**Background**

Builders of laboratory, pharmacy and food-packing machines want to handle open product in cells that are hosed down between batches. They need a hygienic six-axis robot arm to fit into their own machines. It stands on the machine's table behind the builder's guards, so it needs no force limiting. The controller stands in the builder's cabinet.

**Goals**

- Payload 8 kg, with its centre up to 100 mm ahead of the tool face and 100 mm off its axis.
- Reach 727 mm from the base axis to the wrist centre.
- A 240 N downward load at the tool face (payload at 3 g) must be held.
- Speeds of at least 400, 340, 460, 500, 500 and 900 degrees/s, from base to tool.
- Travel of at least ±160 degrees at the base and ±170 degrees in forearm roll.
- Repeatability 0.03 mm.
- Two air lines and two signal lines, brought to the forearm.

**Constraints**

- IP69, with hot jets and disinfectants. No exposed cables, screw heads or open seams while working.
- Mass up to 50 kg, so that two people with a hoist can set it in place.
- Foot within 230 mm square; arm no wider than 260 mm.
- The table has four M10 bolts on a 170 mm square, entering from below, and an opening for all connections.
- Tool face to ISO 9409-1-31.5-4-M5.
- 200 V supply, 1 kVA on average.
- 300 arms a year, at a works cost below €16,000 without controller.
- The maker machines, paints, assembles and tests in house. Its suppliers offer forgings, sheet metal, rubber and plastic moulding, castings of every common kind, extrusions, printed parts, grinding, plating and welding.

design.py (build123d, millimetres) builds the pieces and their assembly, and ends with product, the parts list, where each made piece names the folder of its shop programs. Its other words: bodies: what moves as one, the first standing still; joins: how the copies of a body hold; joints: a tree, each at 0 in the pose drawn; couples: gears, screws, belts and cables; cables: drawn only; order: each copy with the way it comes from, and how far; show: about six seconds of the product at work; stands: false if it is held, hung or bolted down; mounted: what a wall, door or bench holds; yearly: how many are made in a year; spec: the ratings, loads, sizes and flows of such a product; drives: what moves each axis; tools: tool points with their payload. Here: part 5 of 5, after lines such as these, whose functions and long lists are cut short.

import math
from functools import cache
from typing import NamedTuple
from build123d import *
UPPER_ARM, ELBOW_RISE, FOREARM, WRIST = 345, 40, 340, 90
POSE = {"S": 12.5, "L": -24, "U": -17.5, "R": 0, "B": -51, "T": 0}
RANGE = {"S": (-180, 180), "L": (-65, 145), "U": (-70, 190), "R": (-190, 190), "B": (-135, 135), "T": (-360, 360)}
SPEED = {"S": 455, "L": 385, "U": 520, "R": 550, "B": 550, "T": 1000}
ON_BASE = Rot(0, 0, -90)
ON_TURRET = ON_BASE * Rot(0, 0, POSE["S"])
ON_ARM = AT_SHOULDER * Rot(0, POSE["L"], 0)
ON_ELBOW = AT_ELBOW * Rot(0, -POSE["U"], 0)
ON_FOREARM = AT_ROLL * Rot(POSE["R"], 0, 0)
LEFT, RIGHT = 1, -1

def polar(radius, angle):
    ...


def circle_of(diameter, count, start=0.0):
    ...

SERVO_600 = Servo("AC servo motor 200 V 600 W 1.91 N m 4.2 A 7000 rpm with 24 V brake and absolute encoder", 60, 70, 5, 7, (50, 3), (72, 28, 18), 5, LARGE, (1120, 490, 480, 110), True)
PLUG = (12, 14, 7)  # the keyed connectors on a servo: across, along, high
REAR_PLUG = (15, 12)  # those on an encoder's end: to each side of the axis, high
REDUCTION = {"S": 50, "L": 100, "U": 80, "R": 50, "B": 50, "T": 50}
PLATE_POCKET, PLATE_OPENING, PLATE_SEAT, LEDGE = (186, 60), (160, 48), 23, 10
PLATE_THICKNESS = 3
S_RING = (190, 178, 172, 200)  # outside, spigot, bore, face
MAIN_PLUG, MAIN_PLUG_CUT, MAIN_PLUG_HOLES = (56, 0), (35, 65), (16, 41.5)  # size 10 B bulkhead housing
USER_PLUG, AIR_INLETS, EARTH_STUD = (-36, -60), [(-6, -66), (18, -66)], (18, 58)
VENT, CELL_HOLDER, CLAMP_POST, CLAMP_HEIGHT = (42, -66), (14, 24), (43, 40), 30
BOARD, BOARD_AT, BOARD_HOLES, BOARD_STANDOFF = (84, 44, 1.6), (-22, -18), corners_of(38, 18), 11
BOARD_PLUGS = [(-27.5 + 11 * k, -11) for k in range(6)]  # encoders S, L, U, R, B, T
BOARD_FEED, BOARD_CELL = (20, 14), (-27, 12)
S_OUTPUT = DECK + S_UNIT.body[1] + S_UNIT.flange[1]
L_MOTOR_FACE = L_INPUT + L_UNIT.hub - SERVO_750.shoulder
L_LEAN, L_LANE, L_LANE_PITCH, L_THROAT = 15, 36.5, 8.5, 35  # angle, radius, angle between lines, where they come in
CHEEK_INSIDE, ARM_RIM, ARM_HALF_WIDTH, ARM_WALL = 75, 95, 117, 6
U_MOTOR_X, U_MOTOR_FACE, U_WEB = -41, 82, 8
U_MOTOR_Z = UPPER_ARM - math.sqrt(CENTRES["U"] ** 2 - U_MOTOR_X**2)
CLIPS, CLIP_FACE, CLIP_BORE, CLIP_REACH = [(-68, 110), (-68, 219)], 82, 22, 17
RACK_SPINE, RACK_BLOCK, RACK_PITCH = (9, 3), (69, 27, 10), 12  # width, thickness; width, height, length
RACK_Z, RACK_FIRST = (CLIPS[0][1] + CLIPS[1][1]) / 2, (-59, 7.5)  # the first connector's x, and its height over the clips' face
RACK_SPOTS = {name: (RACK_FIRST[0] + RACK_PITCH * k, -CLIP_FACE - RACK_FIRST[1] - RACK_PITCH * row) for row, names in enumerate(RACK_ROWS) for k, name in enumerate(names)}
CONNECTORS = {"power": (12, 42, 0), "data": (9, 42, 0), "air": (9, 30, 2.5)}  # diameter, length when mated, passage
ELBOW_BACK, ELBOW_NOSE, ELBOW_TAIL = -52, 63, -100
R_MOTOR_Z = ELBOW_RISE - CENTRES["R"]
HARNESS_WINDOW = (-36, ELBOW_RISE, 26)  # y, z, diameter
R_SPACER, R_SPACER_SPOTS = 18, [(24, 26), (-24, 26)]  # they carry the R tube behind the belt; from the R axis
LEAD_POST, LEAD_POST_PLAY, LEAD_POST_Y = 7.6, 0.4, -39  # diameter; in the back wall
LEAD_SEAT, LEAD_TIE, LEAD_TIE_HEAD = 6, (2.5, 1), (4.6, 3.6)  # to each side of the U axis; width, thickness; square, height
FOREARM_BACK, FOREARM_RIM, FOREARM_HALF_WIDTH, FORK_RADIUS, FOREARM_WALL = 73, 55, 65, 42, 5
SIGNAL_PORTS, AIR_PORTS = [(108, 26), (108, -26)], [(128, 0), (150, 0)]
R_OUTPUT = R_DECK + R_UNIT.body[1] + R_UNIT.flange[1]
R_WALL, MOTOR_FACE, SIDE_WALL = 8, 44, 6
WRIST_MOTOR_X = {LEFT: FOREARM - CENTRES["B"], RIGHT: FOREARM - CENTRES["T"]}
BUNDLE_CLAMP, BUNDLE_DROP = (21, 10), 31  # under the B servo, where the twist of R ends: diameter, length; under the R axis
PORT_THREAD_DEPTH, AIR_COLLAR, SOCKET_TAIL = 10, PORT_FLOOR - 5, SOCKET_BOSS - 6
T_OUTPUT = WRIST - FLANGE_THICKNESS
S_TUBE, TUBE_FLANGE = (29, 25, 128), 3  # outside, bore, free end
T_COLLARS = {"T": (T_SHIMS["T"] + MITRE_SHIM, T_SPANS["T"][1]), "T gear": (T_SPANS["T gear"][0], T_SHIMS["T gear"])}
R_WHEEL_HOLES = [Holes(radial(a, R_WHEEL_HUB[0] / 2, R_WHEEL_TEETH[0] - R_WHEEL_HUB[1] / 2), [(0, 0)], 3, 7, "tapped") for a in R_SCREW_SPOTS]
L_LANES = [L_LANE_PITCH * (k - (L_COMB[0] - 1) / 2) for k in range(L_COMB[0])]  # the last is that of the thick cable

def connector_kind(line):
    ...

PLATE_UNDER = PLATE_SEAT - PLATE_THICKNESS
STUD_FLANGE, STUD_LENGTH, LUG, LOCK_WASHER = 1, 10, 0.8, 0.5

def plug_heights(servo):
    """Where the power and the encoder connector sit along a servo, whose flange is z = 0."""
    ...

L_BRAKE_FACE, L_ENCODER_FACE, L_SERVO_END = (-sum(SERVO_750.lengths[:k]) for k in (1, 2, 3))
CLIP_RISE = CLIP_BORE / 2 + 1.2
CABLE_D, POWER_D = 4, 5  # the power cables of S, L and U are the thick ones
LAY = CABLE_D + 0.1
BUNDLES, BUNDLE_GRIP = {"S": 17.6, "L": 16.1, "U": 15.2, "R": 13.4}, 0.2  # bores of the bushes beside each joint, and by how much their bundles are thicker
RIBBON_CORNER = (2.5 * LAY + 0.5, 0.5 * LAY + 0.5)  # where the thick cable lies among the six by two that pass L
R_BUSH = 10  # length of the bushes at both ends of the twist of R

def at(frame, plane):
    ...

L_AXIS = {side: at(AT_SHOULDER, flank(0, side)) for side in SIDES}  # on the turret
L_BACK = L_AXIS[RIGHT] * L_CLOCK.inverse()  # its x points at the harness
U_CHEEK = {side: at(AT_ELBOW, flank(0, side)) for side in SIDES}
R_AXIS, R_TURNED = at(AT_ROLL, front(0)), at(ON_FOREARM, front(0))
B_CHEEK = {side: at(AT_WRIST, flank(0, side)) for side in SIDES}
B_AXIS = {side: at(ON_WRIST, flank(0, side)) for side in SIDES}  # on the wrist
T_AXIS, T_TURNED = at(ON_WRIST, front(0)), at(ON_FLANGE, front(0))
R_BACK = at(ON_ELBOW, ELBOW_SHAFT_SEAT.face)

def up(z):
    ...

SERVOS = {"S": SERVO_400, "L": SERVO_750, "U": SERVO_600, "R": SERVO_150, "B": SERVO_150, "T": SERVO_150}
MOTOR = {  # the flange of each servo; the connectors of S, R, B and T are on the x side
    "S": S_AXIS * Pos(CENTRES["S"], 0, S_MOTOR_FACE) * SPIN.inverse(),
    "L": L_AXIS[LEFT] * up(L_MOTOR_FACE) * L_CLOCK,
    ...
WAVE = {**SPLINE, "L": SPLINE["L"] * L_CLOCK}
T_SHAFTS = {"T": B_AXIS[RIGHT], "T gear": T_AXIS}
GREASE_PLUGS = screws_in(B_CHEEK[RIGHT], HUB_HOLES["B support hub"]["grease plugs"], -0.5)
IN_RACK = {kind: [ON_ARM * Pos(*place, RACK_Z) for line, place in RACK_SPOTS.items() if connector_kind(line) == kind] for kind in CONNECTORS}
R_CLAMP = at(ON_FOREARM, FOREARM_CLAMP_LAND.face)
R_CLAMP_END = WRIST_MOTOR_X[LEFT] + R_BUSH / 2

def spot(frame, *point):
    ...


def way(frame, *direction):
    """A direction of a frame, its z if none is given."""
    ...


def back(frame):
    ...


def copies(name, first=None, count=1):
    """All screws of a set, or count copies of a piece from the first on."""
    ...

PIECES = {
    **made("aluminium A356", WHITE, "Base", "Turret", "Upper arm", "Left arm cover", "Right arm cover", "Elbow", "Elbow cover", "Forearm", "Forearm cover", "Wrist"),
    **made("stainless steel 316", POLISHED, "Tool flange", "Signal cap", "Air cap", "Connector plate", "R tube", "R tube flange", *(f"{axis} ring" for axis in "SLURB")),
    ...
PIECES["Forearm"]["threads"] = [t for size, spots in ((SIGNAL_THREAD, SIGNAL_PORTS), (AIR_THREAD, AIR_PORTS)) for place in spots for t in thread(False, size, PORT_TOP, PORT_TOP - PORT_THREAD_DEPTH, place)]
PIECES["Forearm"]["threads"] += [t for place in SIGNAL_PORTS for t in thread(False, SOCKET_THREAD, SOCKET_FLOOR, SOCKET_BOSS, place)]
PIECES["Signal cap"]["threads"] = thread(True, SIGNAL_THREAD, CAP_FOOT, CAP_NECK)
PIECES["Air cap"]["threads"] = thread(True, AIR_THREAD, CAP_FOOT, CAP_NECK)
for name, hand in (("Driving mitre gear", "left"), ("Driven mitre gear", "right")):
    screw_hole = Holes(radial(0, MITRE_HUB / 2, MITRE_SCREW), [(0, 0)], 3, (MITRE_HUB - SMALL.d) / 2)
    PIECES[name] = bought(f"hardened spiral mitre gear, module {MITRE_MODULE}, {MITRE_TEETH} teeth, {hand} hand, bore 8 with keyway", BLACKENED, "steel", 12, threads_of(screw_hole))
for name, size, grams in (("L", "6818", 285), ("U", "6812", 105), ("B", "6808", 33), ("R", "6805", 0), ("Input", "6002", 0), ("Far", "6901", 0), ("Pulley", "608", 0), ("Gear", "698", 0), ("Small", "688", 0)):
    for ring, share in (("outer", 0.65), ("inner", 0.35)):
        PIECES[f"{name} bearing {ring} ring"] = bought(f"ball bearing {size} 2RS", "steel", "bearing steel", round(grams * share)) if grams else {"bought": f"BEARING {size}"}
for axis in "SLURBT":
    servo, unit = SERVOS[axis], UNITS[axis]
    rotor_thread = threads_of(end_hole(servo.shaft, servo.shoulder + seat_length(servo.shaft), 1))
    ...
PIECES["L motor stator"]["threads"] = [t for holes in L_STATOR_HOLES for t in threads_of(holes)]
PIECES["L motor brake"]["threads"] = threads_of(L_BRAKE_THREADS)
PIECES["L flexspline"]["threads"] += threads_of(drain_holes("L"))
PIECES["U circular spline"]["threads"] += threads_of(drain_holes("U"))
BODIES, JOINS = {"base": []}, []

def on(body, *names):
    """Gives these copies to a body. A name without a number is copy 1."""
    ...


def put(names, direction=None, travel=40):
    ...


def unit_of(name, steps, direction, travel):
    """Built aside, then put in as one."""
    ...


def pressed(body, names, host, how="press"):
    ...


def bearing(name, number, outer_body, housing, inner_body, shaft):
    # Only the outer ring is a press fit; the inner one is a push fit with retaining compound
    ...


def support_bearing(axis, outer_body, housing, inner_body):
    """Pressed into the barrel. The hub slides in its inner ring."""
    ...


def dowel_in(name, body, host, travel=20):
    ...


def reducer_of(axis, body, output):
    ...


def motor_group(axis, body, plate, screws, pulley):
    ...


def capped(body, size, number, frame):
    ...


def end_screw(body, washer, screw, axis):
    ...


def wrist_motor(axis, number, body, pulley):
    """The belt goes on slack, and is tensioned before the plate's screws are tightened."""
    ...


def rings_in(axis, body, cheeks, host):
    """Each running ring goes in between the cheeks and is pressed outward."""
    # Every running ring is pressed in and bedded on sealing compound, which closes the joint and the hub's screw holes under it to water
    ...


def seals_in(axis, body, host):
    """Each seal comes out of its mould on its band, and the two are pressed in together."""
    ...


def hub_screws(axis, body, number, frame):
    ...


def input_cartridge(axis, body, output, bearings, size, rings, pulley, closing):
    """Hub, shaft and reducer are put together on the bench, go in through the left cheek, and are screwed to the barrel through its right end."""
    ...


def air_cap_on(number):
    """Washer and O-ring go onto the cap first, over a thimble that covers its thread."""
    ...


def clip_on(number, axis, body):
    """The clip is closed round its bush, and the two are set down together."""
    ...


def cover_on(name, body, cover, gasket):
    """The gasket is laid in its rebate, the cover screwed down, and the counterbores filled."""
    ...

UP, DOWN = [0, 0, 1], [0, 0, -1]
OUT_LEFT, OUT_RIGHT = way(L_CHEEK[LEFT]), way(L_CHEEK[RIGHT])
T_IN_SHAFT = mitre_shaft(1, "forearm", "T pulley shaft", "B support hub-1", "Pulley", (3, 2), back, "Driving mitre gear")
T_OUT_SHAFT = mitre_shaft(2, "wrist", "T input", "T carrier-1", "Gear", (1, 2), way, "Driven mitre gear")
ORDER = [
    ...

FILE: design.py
    *unit_of("elbow unit", [
        put(on("elbow", "Elbow")),
        dowel_in("U output", "elbow", "Elbow-1", 50),
        dowel_in("R deck", "elbow", "Elbow-1", 30),
        put(support_bearing("U", "elbow", "Elbow-1", "upper arm"), OUT_RIGHT),
        *seals_in("U", "elbow", "Elbow-1"),
        *seals_in("R", "elbow", "Elbow-1"),
        put(bearing("R", 1, "elbow", "Elbow-1", "R input", "R shaft-1"), back(R_AXIS)),
    ], way(ON_ARM), 170),
    *input_cartridge("U", "upper arm", "elbow", ("Input", "Far"), "Large", ("U pulley ring", "U generator ring"), "Pulley 5M 20-2", [
        *end_screw("U input", "U end washer", "Large end screw-2", "U"), put(pressed("elbow", "U end cap", "U flexspline-1"), OUT_RIGHT),
    ]),
    put(on("upper arm", copies("Drain plug", 3, 2)), OUT_LEFT),
    put(on("elbow", "Lead post"), back(R_AXIS), 80),
    put(on("elbow", "Lead post screw"), back(R_AXIS)),
    {"put": pressed("elbow", "Cable tie", "Lead post-1", "tie"), "in_place": "threaded"},  # and drawn tight once the leads are plugged in
    put(on("upper arm", "U support hub"), OUT_RIGHT, 70),
    hub_screws("U", "upper arm", 2, U_CHEEK[RIGHT]),
    *unit_of("U motor", motor_group("U", "upper arm", "U motor plate", copies("U motor screw"), "Pulley 5M 20-1"), OUT_LEFT, 160),
    put(on("upper arm", "U belt"), OUT_LEFT),
    put(on("upper arm", copies("U plate screw")), OUT_LEFT),
    *capped("U rotor", "Large", 1, MOTOR["U"]),
    *capped("U input", "Large", 2, MOTOR["U"]),

    *unit_of("forearm unit", [
        put(on("forearm", "Forearm")),
        dowel_in("R output", "forearm", "Forearm-1", 30),
        dowel_in("B hub", "forearm", "Forearm-1"),
        put(pressed("forearm", "R ring", "Forearm-1"), back(R_AXIS)),
        *rings_in("B", "forearm", B_CHEEK, "Forearm-1"),
        *unit_of("R reducer", [
            put(reducer_of("R", "elbow", "forearm")),
            put(on("R input", "R shaft"), back(R_AXIS)),
            put(on("R input", copies("R shaft screw")), back(R_AXIS), 130),
            put(on("forearm", "R guide"), way(R_AXIS)),
            put(on("forearm", copies("R tube screw")), way(R_AXIS)),
        ], back(R_AXIS), 50),
        put(on("forearm", copies("R output screw")), back(R_AXIS), 180),
    ], way(R_AXIS), 170),
    put(on("elbow", copies("R deck screw")), back(R_AXIS), 150),
    put(on("R input", "R wheel"), back(R_AXIS)),
    *(put(on("R input", f"Wheel set screw-{k}"), way(at(R_BACK, holes.face)), 90) for k, holes in enumerate(R_WHEEL_HOLES, 1)),
    *wrist_motor("R", 1, "elbow", "Pulley 3M 25-1"),
    *capped("R rotor", "Small", 1, MOTOR["R"]),
    put(on("elbow", copies("R spacer", 1, 2)), back(R_AXIS)),
    *unit_of("R tube unit", [put(on("elbow", "R tube flange")), put(pressed("elbow", "R tube", "R tube flange-1", "weld"), way(R_AXIS))], back(R_AXIS), 180),
    put(on("elbow", copies("R flange screw")), back(R_AXIS)),
    put(pressed("elbow", "R tube bush-1", "R tube-1"), back(R_AXIS)),
    put(pressed("elbow", "Elbow bush", "Elbow-1"), back(R_AXIS)),

    *unit_of("wrist unit", [
        put(on("wrist", "Wrist")),
        dowel_in("B output", "wrist", "Wrist-1", 40),
        put(support_bearing("B", "wrist", "Wrist-1", "forearm"), way(B_AXIS[RIGHT])),
        *seals_in("B", "wrist", "Wrist-1"),
    ], way(R_AXIS), 110),
    *input_cartridge("B", "forearm", "wrist", ("Pulley", "Small"), "Small", ("Pulley ring-1", "Generator ring"), "Pulley 3M 28-1", [
        *end_screw("B input", "Small end washer-1", "Small end screw-1", "B"), put(pressed("wrist", "End cap", "B flexspline-1"), way(B_CHEEK[RIGHT])),
    ]),
    *unit_of("T cartridge", [
        *T_OUT_SHAFT,
        put(reducer_of("T", "wrist", "flange"), way(T_AXIS)),
        *end_screw("T input", "Small end washer-2", "Small end screw-2", "T"),
        put(on("flange", "Small oil plug"), way(T_AXIS)),
    ], way(T_AXIS), 90),
    put(on("wrist", copies("T reducer screw")), way(T_AXIS), 50),
    put(on("flange", "Tool flange"), way(T_AXIS)),
    put(on("flange", copies("Flange screw")), way(T_AXIS)),
    *seals_in("T", "wrist", "Wrist-1"),  # over the greased flange, so that the lip trails outward
    *unit_of("T input cartridge", [*T_IN_SHAFT, put(on("T pulley shaft", "Pulley 3M 20-2"), way(B_CHEEK[RIGHT]))], way(B_CHEEK[RIGHT]), 70),
    hub_screws("B", "forearm", 2, B_CHEEK[RIGHT]),
    put(on("forearm", copies("Grease plug", 1, len(GREASE_PLUGS))), way(B_CHEEK[RIGHT])),
    {"group": "R clamp unit", "steps": [put(on("forearm", "R clamp")), put(pressed("forearm", "R tube bush-2", "R clamp-1"), way(R_AXIS))]},
    {"put": ["@R clamp unit"], "path": [way(ON_FOREARM, 0, 0, BUNDLE_DROP), way(R_CLAMP, 0, 0, 80)]},
    put(on("forearm", copies("R clamp screw")), way(R_CLAMP)),
    *wrist_motor("B", 2, "forearm", "Pulley 3M 20-1"),
    *wrist_motor("T", 3, "forearm", "Pulley 3M 25-2"),
    *capped("B rotor", "Small", 2, MOTOR["B"]),
    *capped("T rotor", "Small", 3, MOTOR["T"]),
    *capped("B input", "Small", 4, MOTOR["B"]),
    *capped("T pulley shaft", "Small", 5, MOTOR["T"]),

    put(pressed("forearm", copies("Air outlet", 1, 2), "Forearm-1"), way(ON_FOREARM), 50),
    put(on("forearm", copies("Socket O-ring", 1, 2)), way(ON_FOREARM)),
    put(on("forearm", copies("Signal socket", 1, 2)), way(ON_FOREARM), 50),
    put(on("forearm", copies("Signal cap washer", 1, 2)), way(ON_FOREARM)),
    put(on("forearm", copies("Signal cap", 1, 2)), way(ON_FOREARM)),
    *(step for k in (1, 2) for step in air_cap_on(k)),
    *unit_of("plug rack unit", [
        put(on("upper arm", "Plug rack")),
        put(on("upper arm", *(copies(f"{kind.title()} socket", 1, len(IN_RACK[kind])) for kind in CONNECTORS)), back(ON_ARM)),
        put([plug for kind in CONNECTORS for k in range(1, len(IN_RACK[kind]) + 1) for plug in pressed("upper arm", f"{kind.title()} plug-{k}", f"{kind.title()} socket-{k}")], way(ON_ARM)),
    ], OUT_RIGHT, 50),
    *clip_on(1, "L", "upper arm"),
    *clip_on(2, "U", "upper arm"),
    put(on("upper arm", copies("Rack screw")), OUT_RIGHT),
    *unit_of("connector panel", [
        put(on("base", "Connector plate")),
        put(pressed("base", copies("Board bush", 1, 4) + ["Earth stud-1", "Clamp post-1"], "Connector plate-1", "weld"), UP),
        put(pressed("base", copies("Housing stud", 1, 4), "Connector plate-1", "weld"), DOWN),
        put(on("base", "Connector gasket", copies("Connector O-ring", 1, 2), copies("Inlet O-ring", 1, 3)), DOWN),
        put(on("base", "Main connector", "User connector", "Cell holder", copies("Air inlet", 1, 2), "Vent"), DOWN),
        put(on("base", copies("Housing nut", 1, 4)), DOWN),
        put(on("base", copies("Connector nut", 1, 2), copies("Inlet nut", 1, 3), "Earth shim"), UP),
        *(put(on("base", name), UP) for name in ("Earth lug", "Earth washer")),
        put(on("base", "Earth nut", "Battery board"), UP),
        put(on("base", copies("Board screw")), UP),
        *clip_on(3, "S", "base"),
        put(on("base", "Clip screw"), UP),
        put(pressed("base", "Plate gasket", "Connector plate-1", "glue"), UP),
    ], DOWN, 100),
    put(on("base", copies("Bottom screw")), DOWN, 50),
    *cover_on("Left arm cover", "upper arm", "Left arm cover-1", "Arm gasket-1"),
    *cover_on("Right arm cover", "upper arm", "Right arm cover-1", "Arm gasket-2"),
    *cover_on("Elbow cover", "elbow", "Elbow cover-1", "Elbow gasket-1"),
    *cover_on("Left forearm cover", "forearm", "Forearm cover-1", "Forearm gasket-1"),
    *cover_on("Right forearm cover", "forearm", "Forearm cover-2", "Forearm gasket-2"),
]

# ---------------------------------------------------------------- joints and drives

LINKS = ["base", "turret", "upper arm", "elbow", "forearm", "wrist", "flange"]
AXES = {"S": ON_BASE * up(S_RING[3]), "L": L_AXIS[LEFT], "U": U_CHEEK[RIGHT], "R": R_AXIS * up(FOREARM_BACK), "B": B_CHEEK[RIGHT], "T": T_AXIS * up(T_OUTPUT)}
MOTOR_LINK = {"S": "base", "L": "turret", "U": "upper arm", "R": "elbow", "B": "forearm", "T": "forearm"}
BELT_WHEELS = {"S": ("Pulley 5M 25-1", "S wheel-1"), "U": ("Pulley 5M 20-1", "Pulley 5M 20-2"), "R": ("Pulley 3M 25-1", "R wheel-1"), "B": ("Pulley 3M 20-1", "Pulley 3M 28-1"), "T": ("Pulley 3M 25-2", "Pulley 3M 20-2")}
# N m at the joint: the motor's rated and peak torque through the gearing at 66 to 75%, or the reducer's limit where that is lower.
TORQUE = {"S": (76, 265), "L": (179, 333), "U": (87, 137), "R": (22, 44), "B": (24, 44), "T": (14, 33)}


def hinge(name, parent, body, frame, axis):
    return {"name": name, "type": "hinge", "on": parent, "moves": body, "at": spot(frame, 0, 0, 0), "axis": axis}


JOINTS, COUPLES = [], []
for axis, parent, link in zip("SLURBT", LINKS, LINKS[1:]):
    direction, fast = way(AXES[axis]), "L rotor" if axis == "L" else f"{axis} input"
    JOINTS.append({**hinge(axis, parent, link, AXES[axis], direction), "range": [end - POSE[axis] for end in RANGE[axis]]})
    JOINTS.append(hinge(fast, parent, fast, WAVE[axis] * up(8), direction))
    COUPLES.append({"follows": fast, "drive": axis, "ratio": -REDUCTION[axis], "between": [f"{axis} wave generator-1", f"{axis} flexspline-1"], "unit": True})
    if axis == "T":
        fast, direction = "T pulley shaft", way(B_AXIS[RIGHT])
        JOINTS.append(hinge(fast, "wrist", fast, T_SHAFTS["T"] * up(T_COLLARS["T"][0]), direction))
        COUPLES.append({"follows": fast, "drive": "T input", "ratio": -1, "between": ["Driving mitre gear-1", "Driven mitre gear-1"]})
    if axis in BELT_WHEELS:
        JOINTS.append(hinge(f"{axis} rotor", MOTOR_LINK[axis], f"{axis} rotor", MOTOR[axis], direction))
        COUPLES.append({"follows": f"{axis} rotor", "drive": fast, "between": list(BELT_WHEELS[axis]), "belt": f"{axis} belt-1"})
DRIVES = [
    {"joint": axis, "by": [f"{axis} motor stator-1", f"{axis} motor rotor-1"], "rated": rated, "peak": peak, "speed": SPEED[axis], "brake": True, **({"with": "B"} if axis == "T" else {})}
    for axis, (rated, peak) in TORQUE.items()
]

# ---------------------------------------------------------------- harness

BEND = 3 * POWER_D
THICK = ("S power", "L power", "U power")
CORE = ["air 2", "air 1", "B encoder", "signal 1", "T power", "T encoder", "signal 2", "B power"]  # what reaches the forearm
GAPS = {"R encoder": 0, "R power": 3}  # these lie in the gaps of its outer layer
ROUND = {  # (across, over) in the bundle, from the elbow on
    CORE[0]: (0, 0), **dict(zip(CORE[1:], circle_of(9.6, 7, 90))),
    **{name: polar(7.8, (90 + 360 * gap) / 7) for name, gap in GAPS.items()},
}


def packed(axis, layer, middle, angle):
    """(across, over) of the lines in a bush: one close layer round those in the middle, the first of which lies at that angle."""
    sizes, bundle = [POWER_D if name in THICK else CABLE_D for name in layer], BUNDLES[axis] + BUNDLE_GRIP
    spots = [polar((bundle - d) / 2, 360 * (sum(sizes[:k]) + d / 2) / sum(sizes)) for k, d in enumerate(sizes)]
    return dict(zip(layer + middle, spots + circle_of(CABLE_D / math.sin(math.pi / len(middle)), len(middle), angle)))


PACKED = {
    "S": packed("S", ["R encoder", "B power", "U power", "U encoder", "B encoder", "R power", "T power", "L power", "T encoder", "L encoder"], ["air 1", "air 2", "signal 1", "signal 2"], 45),
    "L": packed("L", ["R encoder", "U power", "U encoder", "B encoder", "R power", "signal 1", "T power", "T encoder", "signal 2"], ["B power", "air 1", "air 2"], 3),
    "U": packed("U", ["R encoder", "B power", "B encoder", "R power", "signal 1", "T power", "T encoder", "signal 2"], ["air 1", "air 2"], 90),
}
RIBBON = [("R power", "signal 1", "T power", "T encoder", "signal 2", "R encoder"), ("U encoder", "B encoder", "air 2", "air 1", "B power")]
FLAT = {  # the same, laid flat to cross the L axis
    **{name: (LAY * (k - 2.5), LAY * (row - 0.5)) for row, names in enumerate(RIBBON) for k, name in enumerate(names)}, "U power": RIBBON_CORNER,
}
LANES = {**dict(zip(sorted(FLAT, key=FLAT.get), L_LANES)), "L power": L_LANES[0] - 8, "L encoder": L_LANES[-1] + 8}  # angles round the L servo
OVER_SERVOS = {"B encoder": -18, "T power": -13.5, "signal 1": -9, "air 2": 0, "air 1": 4.5, "signal 2": 9, "T encoder": 13.5, "B power": 27}  # y in the forearm
CLIP_MIDDLE = (CLIPS[0][0] + CLIP_REACH, -CLIP_FACE - RACK_SPINE[1] - CLIP_RISE)
CLAMP = (CLAMP_POST[0] - CLIP_REACH, CLAMP_POST[1], PLATE_SEAT + CLAMP_HEIGHT + CLIP_RISE)
BASE_LOOP = [(0, 0, S_TUBE[2] - 2), (0, 0, 102), (14, -58, 102), (64, -40, 102), (62, 69, 99), (CLAMP[0], 69, CLAMP[2]), (CLAMP[0], CLAMP[1] - 5, CLAMP[2])]


def run(body, frame, corners, across=(0, 0, 0), place=(0, 0), radius=BEND):
    """The points of one cable, at its place in a bundle that follows the corners. A fourth number gives a corner its own radius."""
    points, side = [Vector(corner[:3]) for corner in corners], Vector(across)
    ways = [(b - a).normalized() for a, b in zip(points, points[1:])]
    stations = [(points[0], ways[0], side)]
    for corner, point, come, leave in zip(corners[1:], points[1:], ways, ways[1:]):
        angle, pivot, r = come.get_angle(leave), Axis((0, 0, 0), come.cross(leave)), (*corner, radius)[3]
        arm = pivot.direction.cross(come) * -r
        centre = point - come * r * math.tan(math.radians(angle / 2)) - arm
        stations += [(centre + arm.rotate(pivot, a), come.rotate(pivot, a), side.rotate(pivot, a)) for a in ((0, angle / 2, angle) if angle > 60 else (0, angle))]
        side = stations[-1][2]
    stations.append((points[-1], ways[-1], side))
    kept = [s for s, after in zip(stations, stations[1:] + [None]) if after is None or (after[0] - s[0]).length > 2]
    return [[body, [round(v, 2) for v in spot(frame, *(p + u * place[0] + t.cross(u) * place[1]))], [round(v, 3) for v in way(frame, *t)]] for p, t, u in kept]


def plug(axis, kind):
    """How far behind a servo's flange a connector is, and how far from its axis the cable enters."""
    servo = SERVOS[axis]
    return -plug_heights(servo)[kind == "encoder"], servo.square / 2 + PLUG[2] / 2


def source(name):
    """Where a cable starts on the connector panel."""
    first, kind = name.split()
    if kind == "power":
        k = "SLURBT".index(first)
        return MAIN_PLUG[0] + 8 * (-1) ** k, MAIN_PLUG[1] + 14 - 7 * k, PLATE_UNDER + 17
    if kind == "encoder":
        return on_board(*BOARD_PLUGS["SLURBT".index(first)])
    if first == "air":
        return *AIR_INLETS[int(kind) - 1], PLATE_UNDER + 13
    return USER_PLUG[0] + 3 * (-1) ** int(kind), USER_PLUG[1], PLATE_UNDER + 16


def base_run(name):
    """From the panel into its clamp, which takes all pull and twist off the plugs, and round the base to the S tube.

    The loop lets the panel down by 100 for plugging in, and spreads the twist of S over 370. Its lines are of the same torsion grade as those through R."""
    (x, y, z), (a, b) = source(name), PACKED["S"][name]
    loop = [[body, point, [-v for v in heading]] for body, point, heading in run("base", ON_BASE, BASE_LOOP, (1, 0, 0), (a, -b), 23)[::-1]]
    u, v, w = Plane(ON_BASE).to_local_coords(Vector(loop[0][1]))
    return run("base", ON_BASE, [(x, y, z), (x, y, w), (u, v - 12, w)])[:3] + loop


def fan(name, start, end):
    """Between the bundle in a clip and the line's connector in the rack. The rack is at the end that lies nearer to its middle."""
    (a, b), rack = PACKED["L" if start < RACK_Z else "U"][name], RACK_SPOTS[name]
    bundle = (CLIP_MIDDLE[0] + a, CLIP_MIDDLE[1] + b)
    first, last = (bundle, rack) if start < RACK_Z else (rack, bundle)
    lead = min(1 + math.dist(bundle, rack) / 3, 3 * CABLE_D)
    return run("upper arm", ON_ARM, [(*first, start), (*first, start + lead), (*last, end - lead), (*last, end)], radius=3 * CABLE_D)


def trunk(name):
    """Up the hollow S axis, out past the L servo and up the right cheek, to the rack.

    From its comb in the L tube it crosses the L axis, so the shoulder, like the other joints, bends and twists it but draws none through.
    Between the clamps the lines lie loose and greased."""
    (a, b), (x, y), (u, v) = PACKED["S"][name], polar(L_LANE, LANES[name]), polar(20, LANES[name] / 2)
    points = base_run(name) + run("turret", ON_TURRET, [(0, 0, S_OUTPUT - 8), (0, 0, S_OUTPUT + 8)], (1, 0, 0), (a, b))
    throat = [(x + u, y + v, L_THROAT), (x, y, L_THROAT)]
    if name[0] == "L":
        z = -L_MOTOR_FACE - (L_ENCODER_FACE + L_SERVO_END) / 2
        return points + run("turret", L_BACK, [*throat, (x, y, z), (PLUG[0] / 2, y, z)])
    cheek = -ARM_RIM - 9
    over = -cheek - FLAT[name][1]
    points += run("turret", L_BACK, [*throat, (x, y, over), (*polar(L_LANE - 16, LANES[name]), over)])
    points += run("upper arm", ON_ARM, [(14, cheek, 20), (14, cheek, 40, 30), (-24, cheek, 68)], (1, 0, 0), FLAT[name])
    below = run("upper arm", ON_ARM, [(*CLIP_MIDDLE, CLIPS[0][1] - 5), (*CLIP_MIDDLE, CLIPS[0][1] + 5)], (1, 0, 0), PACKED["L"][name])
    if name[0] == "U":
        return points + below + branch(name)
    return points + below[:1] + fan(name, CLIPS[0][1] + 5, RACK_Z - CONNECTORS[connector_kind(name)][1] / 2)


def outer_line(name):
    """From the rack in through the U hub, out by the elbow's bush, round to the R tube, and on to the clamp under the B servo.

    The turn behind the elbow lies still between two bushes. R twists only the 272 from the second to the forearm's clamp, 285 along the lines:
    330 degrees on 0.5 m. They lie loose and greased there, and are of a torsion grade that bears 450."""
    (a, b), top = ROUND[name], CLIPS[1][1]
    points = fan(name, RACK_Z + CONNECTORS[connector_kind(name)][1] / 2, top - 5)
    points += run("upper arm", ON_ARM, [(*CLIP_MIDDLE, top + 4), (*CLIP_MIDDLE, top + 13, 30), (0, -101, UPPER_ARM, 18), (0, -82, UPPER_ARM)], (1, 0, 0), PACKED["U"][name])
    if name[0] == "R":
        return points + branch(name)
    (bush_y, bush_z, _), mouth = HARNESS_WINDOW, ELBOW_BACK - R_SPACER
    points += run("elbow", ON_ELBOW, [(0, bush_y - 18, 0), (0, bush_y, 0), (-20, bush_y, bush_z), (mouth - 18, bush_y, bush_z), (mouth - 18, 0, bush_z), (mouth + R_BUSH, 0, bush_z)], (1, 0, 0), (a, b), 18)
    points += run("elbow", ON_ELBOW, [(12, 0, ELBOW_RISE), (16, 0, ELBOW_RISE)], (0, *polar(1, 58)), (a, b))[:1]
    points += run("forearm", ON_FOREARM, [(R_OUTPUT, 0, 0), (116, 0, 0), (141, 0, -BUNDLE_DROP), (R_CLAMP_END, 0, -BUNDLE_DROP)], (0, 1, 0), (a, b), 34)
    return points + branch(name)

def branch(name):
    """From the bundle to the plug or port. The two leads of the S servo are long enough for the panel to be let down."""
    (first, kind), (a, b) = name.split(), ROUND.get(name, (0, 0))
    back, out = plug(first, kind) if first in SERVOS else (0, 0)
    across, along, _ = (size / 2 for size in PLUG)
    if first == "S":
        (x, y, z), (u, v, w) = source(name), Plane(ON_BASE).to_local_coords((MOTOR["S"] * Pos(out, -across * (kind == "power"), -back)).position)
        if kind == "power":
            return run("base", ON_BASE, [(x, y, z), (x, y, 82), (40, -40, 82), (0, -24, 82), (14, 16, 82), (u + 22, v - 22, w), (u, v, w)])
        return run("base", ON_BASE, [(x, y, z), (x, y, 84), (7, 15, 84), (7, 42, 64), (u, v, 64), (u, v, w + along)], radius=3 * CABLE_D)
    if first == "U":
        a, b = PACKED["L"][name]
        x, y = CLIP_MIDDLE[0] + a, CLIP_MIDDLE[1] + b
        socket = (U_MOTOR_X + math.copysign(REAR_PLUG[0], a), U_MOTOR_FACE - sum(SERVO_600.lengths) - REAR_PLUG[1], U_MOTOR_Z)
        return run("upper arm", ON_ARM, [(x, y, CLIPS[0][1] + 5), (x, y, CLIPS[0][1] + 16), (socket[0], socket[1] - 12, U_MOTOR_Z), socket])[1:]
    if first == "R":
        x = ELBOW_BACK + back
        over_post = [(math.copysign(LEAD_SEAT, x), y, R_MOTOR_Z) for y in (LEAD_POST_Y - 9, -out)]
        return run("elbow", ON_ELBOW, [(a, -73, -b), (a, -68, -b), *over_post, (x - math.copysign(along, x), -out, R_MOTOR_Z)], radius=3 * CABLE_D)
    lane, top, turn_x = OVER_SERVOS[name], plug("B", "power")[1], R_CLAMP_END + 23 - 0.9 * b
    corners = [(R_CLAMP_END, a, b - BUNDLE_DROP), (turn_x, a, b - BUNDLE_DROP, turn_x - R_CLAMP_END), (turn_x, lane, top)]
    if first in "BT":
        side = LEFT if first == "B" else RIGHT
        x, y = WRIST_MOTOR_X[side], side * (MOTOR_FACE - back)
        if kind == "encoder":
            corners += [(x, lane, top), (x, y + side * along, top)]
        else:
            corners += [(x + 37, lane, top), (x + 19, y, top)] * (lane != y) + [(x + across, y, top)]
    elif first == "air":
        x, y = AIR_PORTS[int(kind) - 1]
        corners += [(x + 18, lane, top)] * (lane != y) + [(x, y, top), (x, y, top + 3 * CABLE_D)]
    else:
        x, y = min(SIGNAL_PORTS, key=lambda port: abs(port[1] - lane))
        corners += [(146, lane, top), (132, 0.6 * y, 12), (x, y, 12), (x, y, SOCKET_TAIL)]
    return run("forearm", ON_FOREARM, corners, radius=3 * CABLE_D)[1:]


def on_board(x, y):
    return BOARD_AT[0] + x, BOARD_AT[1] + y, PLATE_UNDER + BOARD_STANDOFF + BOARD[2]


# The amplifiers with their overload trips, the fused 24 V and 5 V supplies and the two-channel stop circuit are in the controller, beyond the main connector.
# Rails:
#   motor power  200 V three-phase from one amplifier for each axis, 1 kVA on average; the stop circuit opens its contactors
#   brakes       24 V, 2 A in all, from one output for each axis; they close by spring when the stop circuit cuts it
#   encoders     5 V, 1 A in all, and one serial pair each, by the feed cable to the battery board
#   back-up      3.6 V from the 1.65 Ah lithium cell in its holder, through 100 ohms and a diode on the battery board, to all six encoders
#   user         30 V, 2 A and Ethernet, from the user connector to the signal sockets; air at 6 bar from the inlets to the outlets
# Cables (each power cable is screened, with three phases and earth in ETFE and the brake's pair; that earth is its link's and covers' too):
#   S power, S encoder   amplifier 1, 400 W, 2.5 A, 8 A peak on 0.5 mm2, in the base
#   L power, L encoder   amplifier 2, 750 W, 4.8 A, 14 A peak on 0.5 mm2, in the turret
#   U power, U encoder   amplifier 3, 600 W, 4.2 A, 13 A peak on 0.5 mm2, in the upper arm's bridge
#   R power, R encoder   amplifier 4, 150 W, 1.3 A, 4 A peak on 0.2 mm2, through the rack to the elbow
#   B power, B encoder   amplifier 5, 150 W, 1.3 A, 4 A peak on 0.2 mm2, through the rack to the forearm
#   T power, T encoder   amplifier 6, 150 W, 1.3 A, 4 A peak on 0.2 mm2, through the rack to the forearm
#   earth                from the main connector to the stud on the connector plate
# In the rack a power line takes 6 of its connector's 7 poles (7 A), an encoder line 5 of 9 and a user line 8 of 9.
# The forearm's in-line plugs pass through the R belt, and the main connector's modules and the panel's plugs through the S belt, when a belt is changed.
MAIN_TOP, EARTH_WIRE = PLATE_UNDER + 17, PLATE_UNDER + PLATE_THICKNESS + STUD_FLANGE + 2
FEED_START, FEED_END, CELL_END = (MAIN_PLUG[0], MAIN_PLUG[1] - 29, MAIN_TOP), on_board(*BOARD_FEED), on_board(*BOARD_CELL)
SHEATH = {"power": "#e8731a plastic", "encoder": "#2e8b57 plastic", "signal": "black rubber", "air": "#7db7e8 plastic"}
CABLES = [
    *(
        {"d": POWER_D if name in THICK else CABLE_D, "finish": SHEATH.get(name.split()[1]) or SHEATH[name.split()[0]], "through": route(name)}
        for route, names in ((branch, ("S power", "S encoder")), (trunk, PACKED["S"]), (outer_line, RACK_SPOTS))
        for name in names
    ),
    {"d": CABLE_D, "finish": SHEATH["encoder"], "through": run("base", ON_BASE, [FEED_START, (*FEED_START[:2], 50), (*FEED_END[:2], 50), FEED_END], radius=3 * CABLE_D)},
    {"d": 3, "finish": "#c0281e plastic", "through": run("base", ON_BASE, [
        (CELL_HOLDER[0] - 9, CELL_HOLDER[1], 46), (-6, CELL_HOLDER[1], 46), (-6, CELL_END[1], 46), (*CELL_END[:2], 46), CELL_END,
    ], radius=9)},
    {"d": 3, "finish": "#b5c400 plastic", "through": run("base", ON_BASE, [
        (MAIN_PLUG[0], MAIN_PLUG[1] + 26, MAIN_TOP), (MAIN_PLUG[0], MAIN_PLUG[1] + 26, 52), (60, EARTH_STUD[1], 52), (60, EARTH_STUD[1], EARTH_WIRE), (EARTH_STUD[0] + 14, EARTH_STUD[1], EARTH_WIRE),
    ], radius=10)},
]


def go(seconds, **angles):
    return {"move": {axis: angle - POSE[axis] for axis, angle in angles.items()}, "seconds": seconds}


product = {
    "name": "Hygienic six-axis handling robot, 8 kg, 727 mm",
    "yearly": 300,
    "pieces": PIECES,
    "bodies": BODIES,
    "joins": JOINS,
    "joints": JOINTS,
    "couples": COUPLES,
    "drives": DRIVES,
    "tools": [{"on": "Tool flange-1", "at": spot(T_TURNED, 0, 0, WRIST), "payload_kg": 8}],
    "cables": CABLES,
    "order": ORDER,
    "show": [
        go(1.2, S=-50, L=40, U=-10, R=0, B=-40, T=0),
        go(0.6, S=-50, L=10, U=-10, R=0, B=-70, T=0),
        go(1.3, S=70, L=15, U=5, R=90, B=-60, T=0),
        go(1.1, S=70, L=35, U=-5, R=0, B=-50, T=-180),
        go(1.0, S=70, L=35, U=-5, R=0, B=-50, T=200),
        go(1.3, **POSE),
    ],
    "stands": False,
    "mounted": ["Base-1"],
    "spec": {
        "grams": 45000, "volts": 200, "watts": 1000, "ip": 69, "mates": [["Tool flange-1", "PCD 31.5"]],
        "loads": [{"on": "Tool flange-1", "newtons": 240, "way": DOWN, "at": spot(T_TURNED, 0, 0, WRIST)}],
    },
}
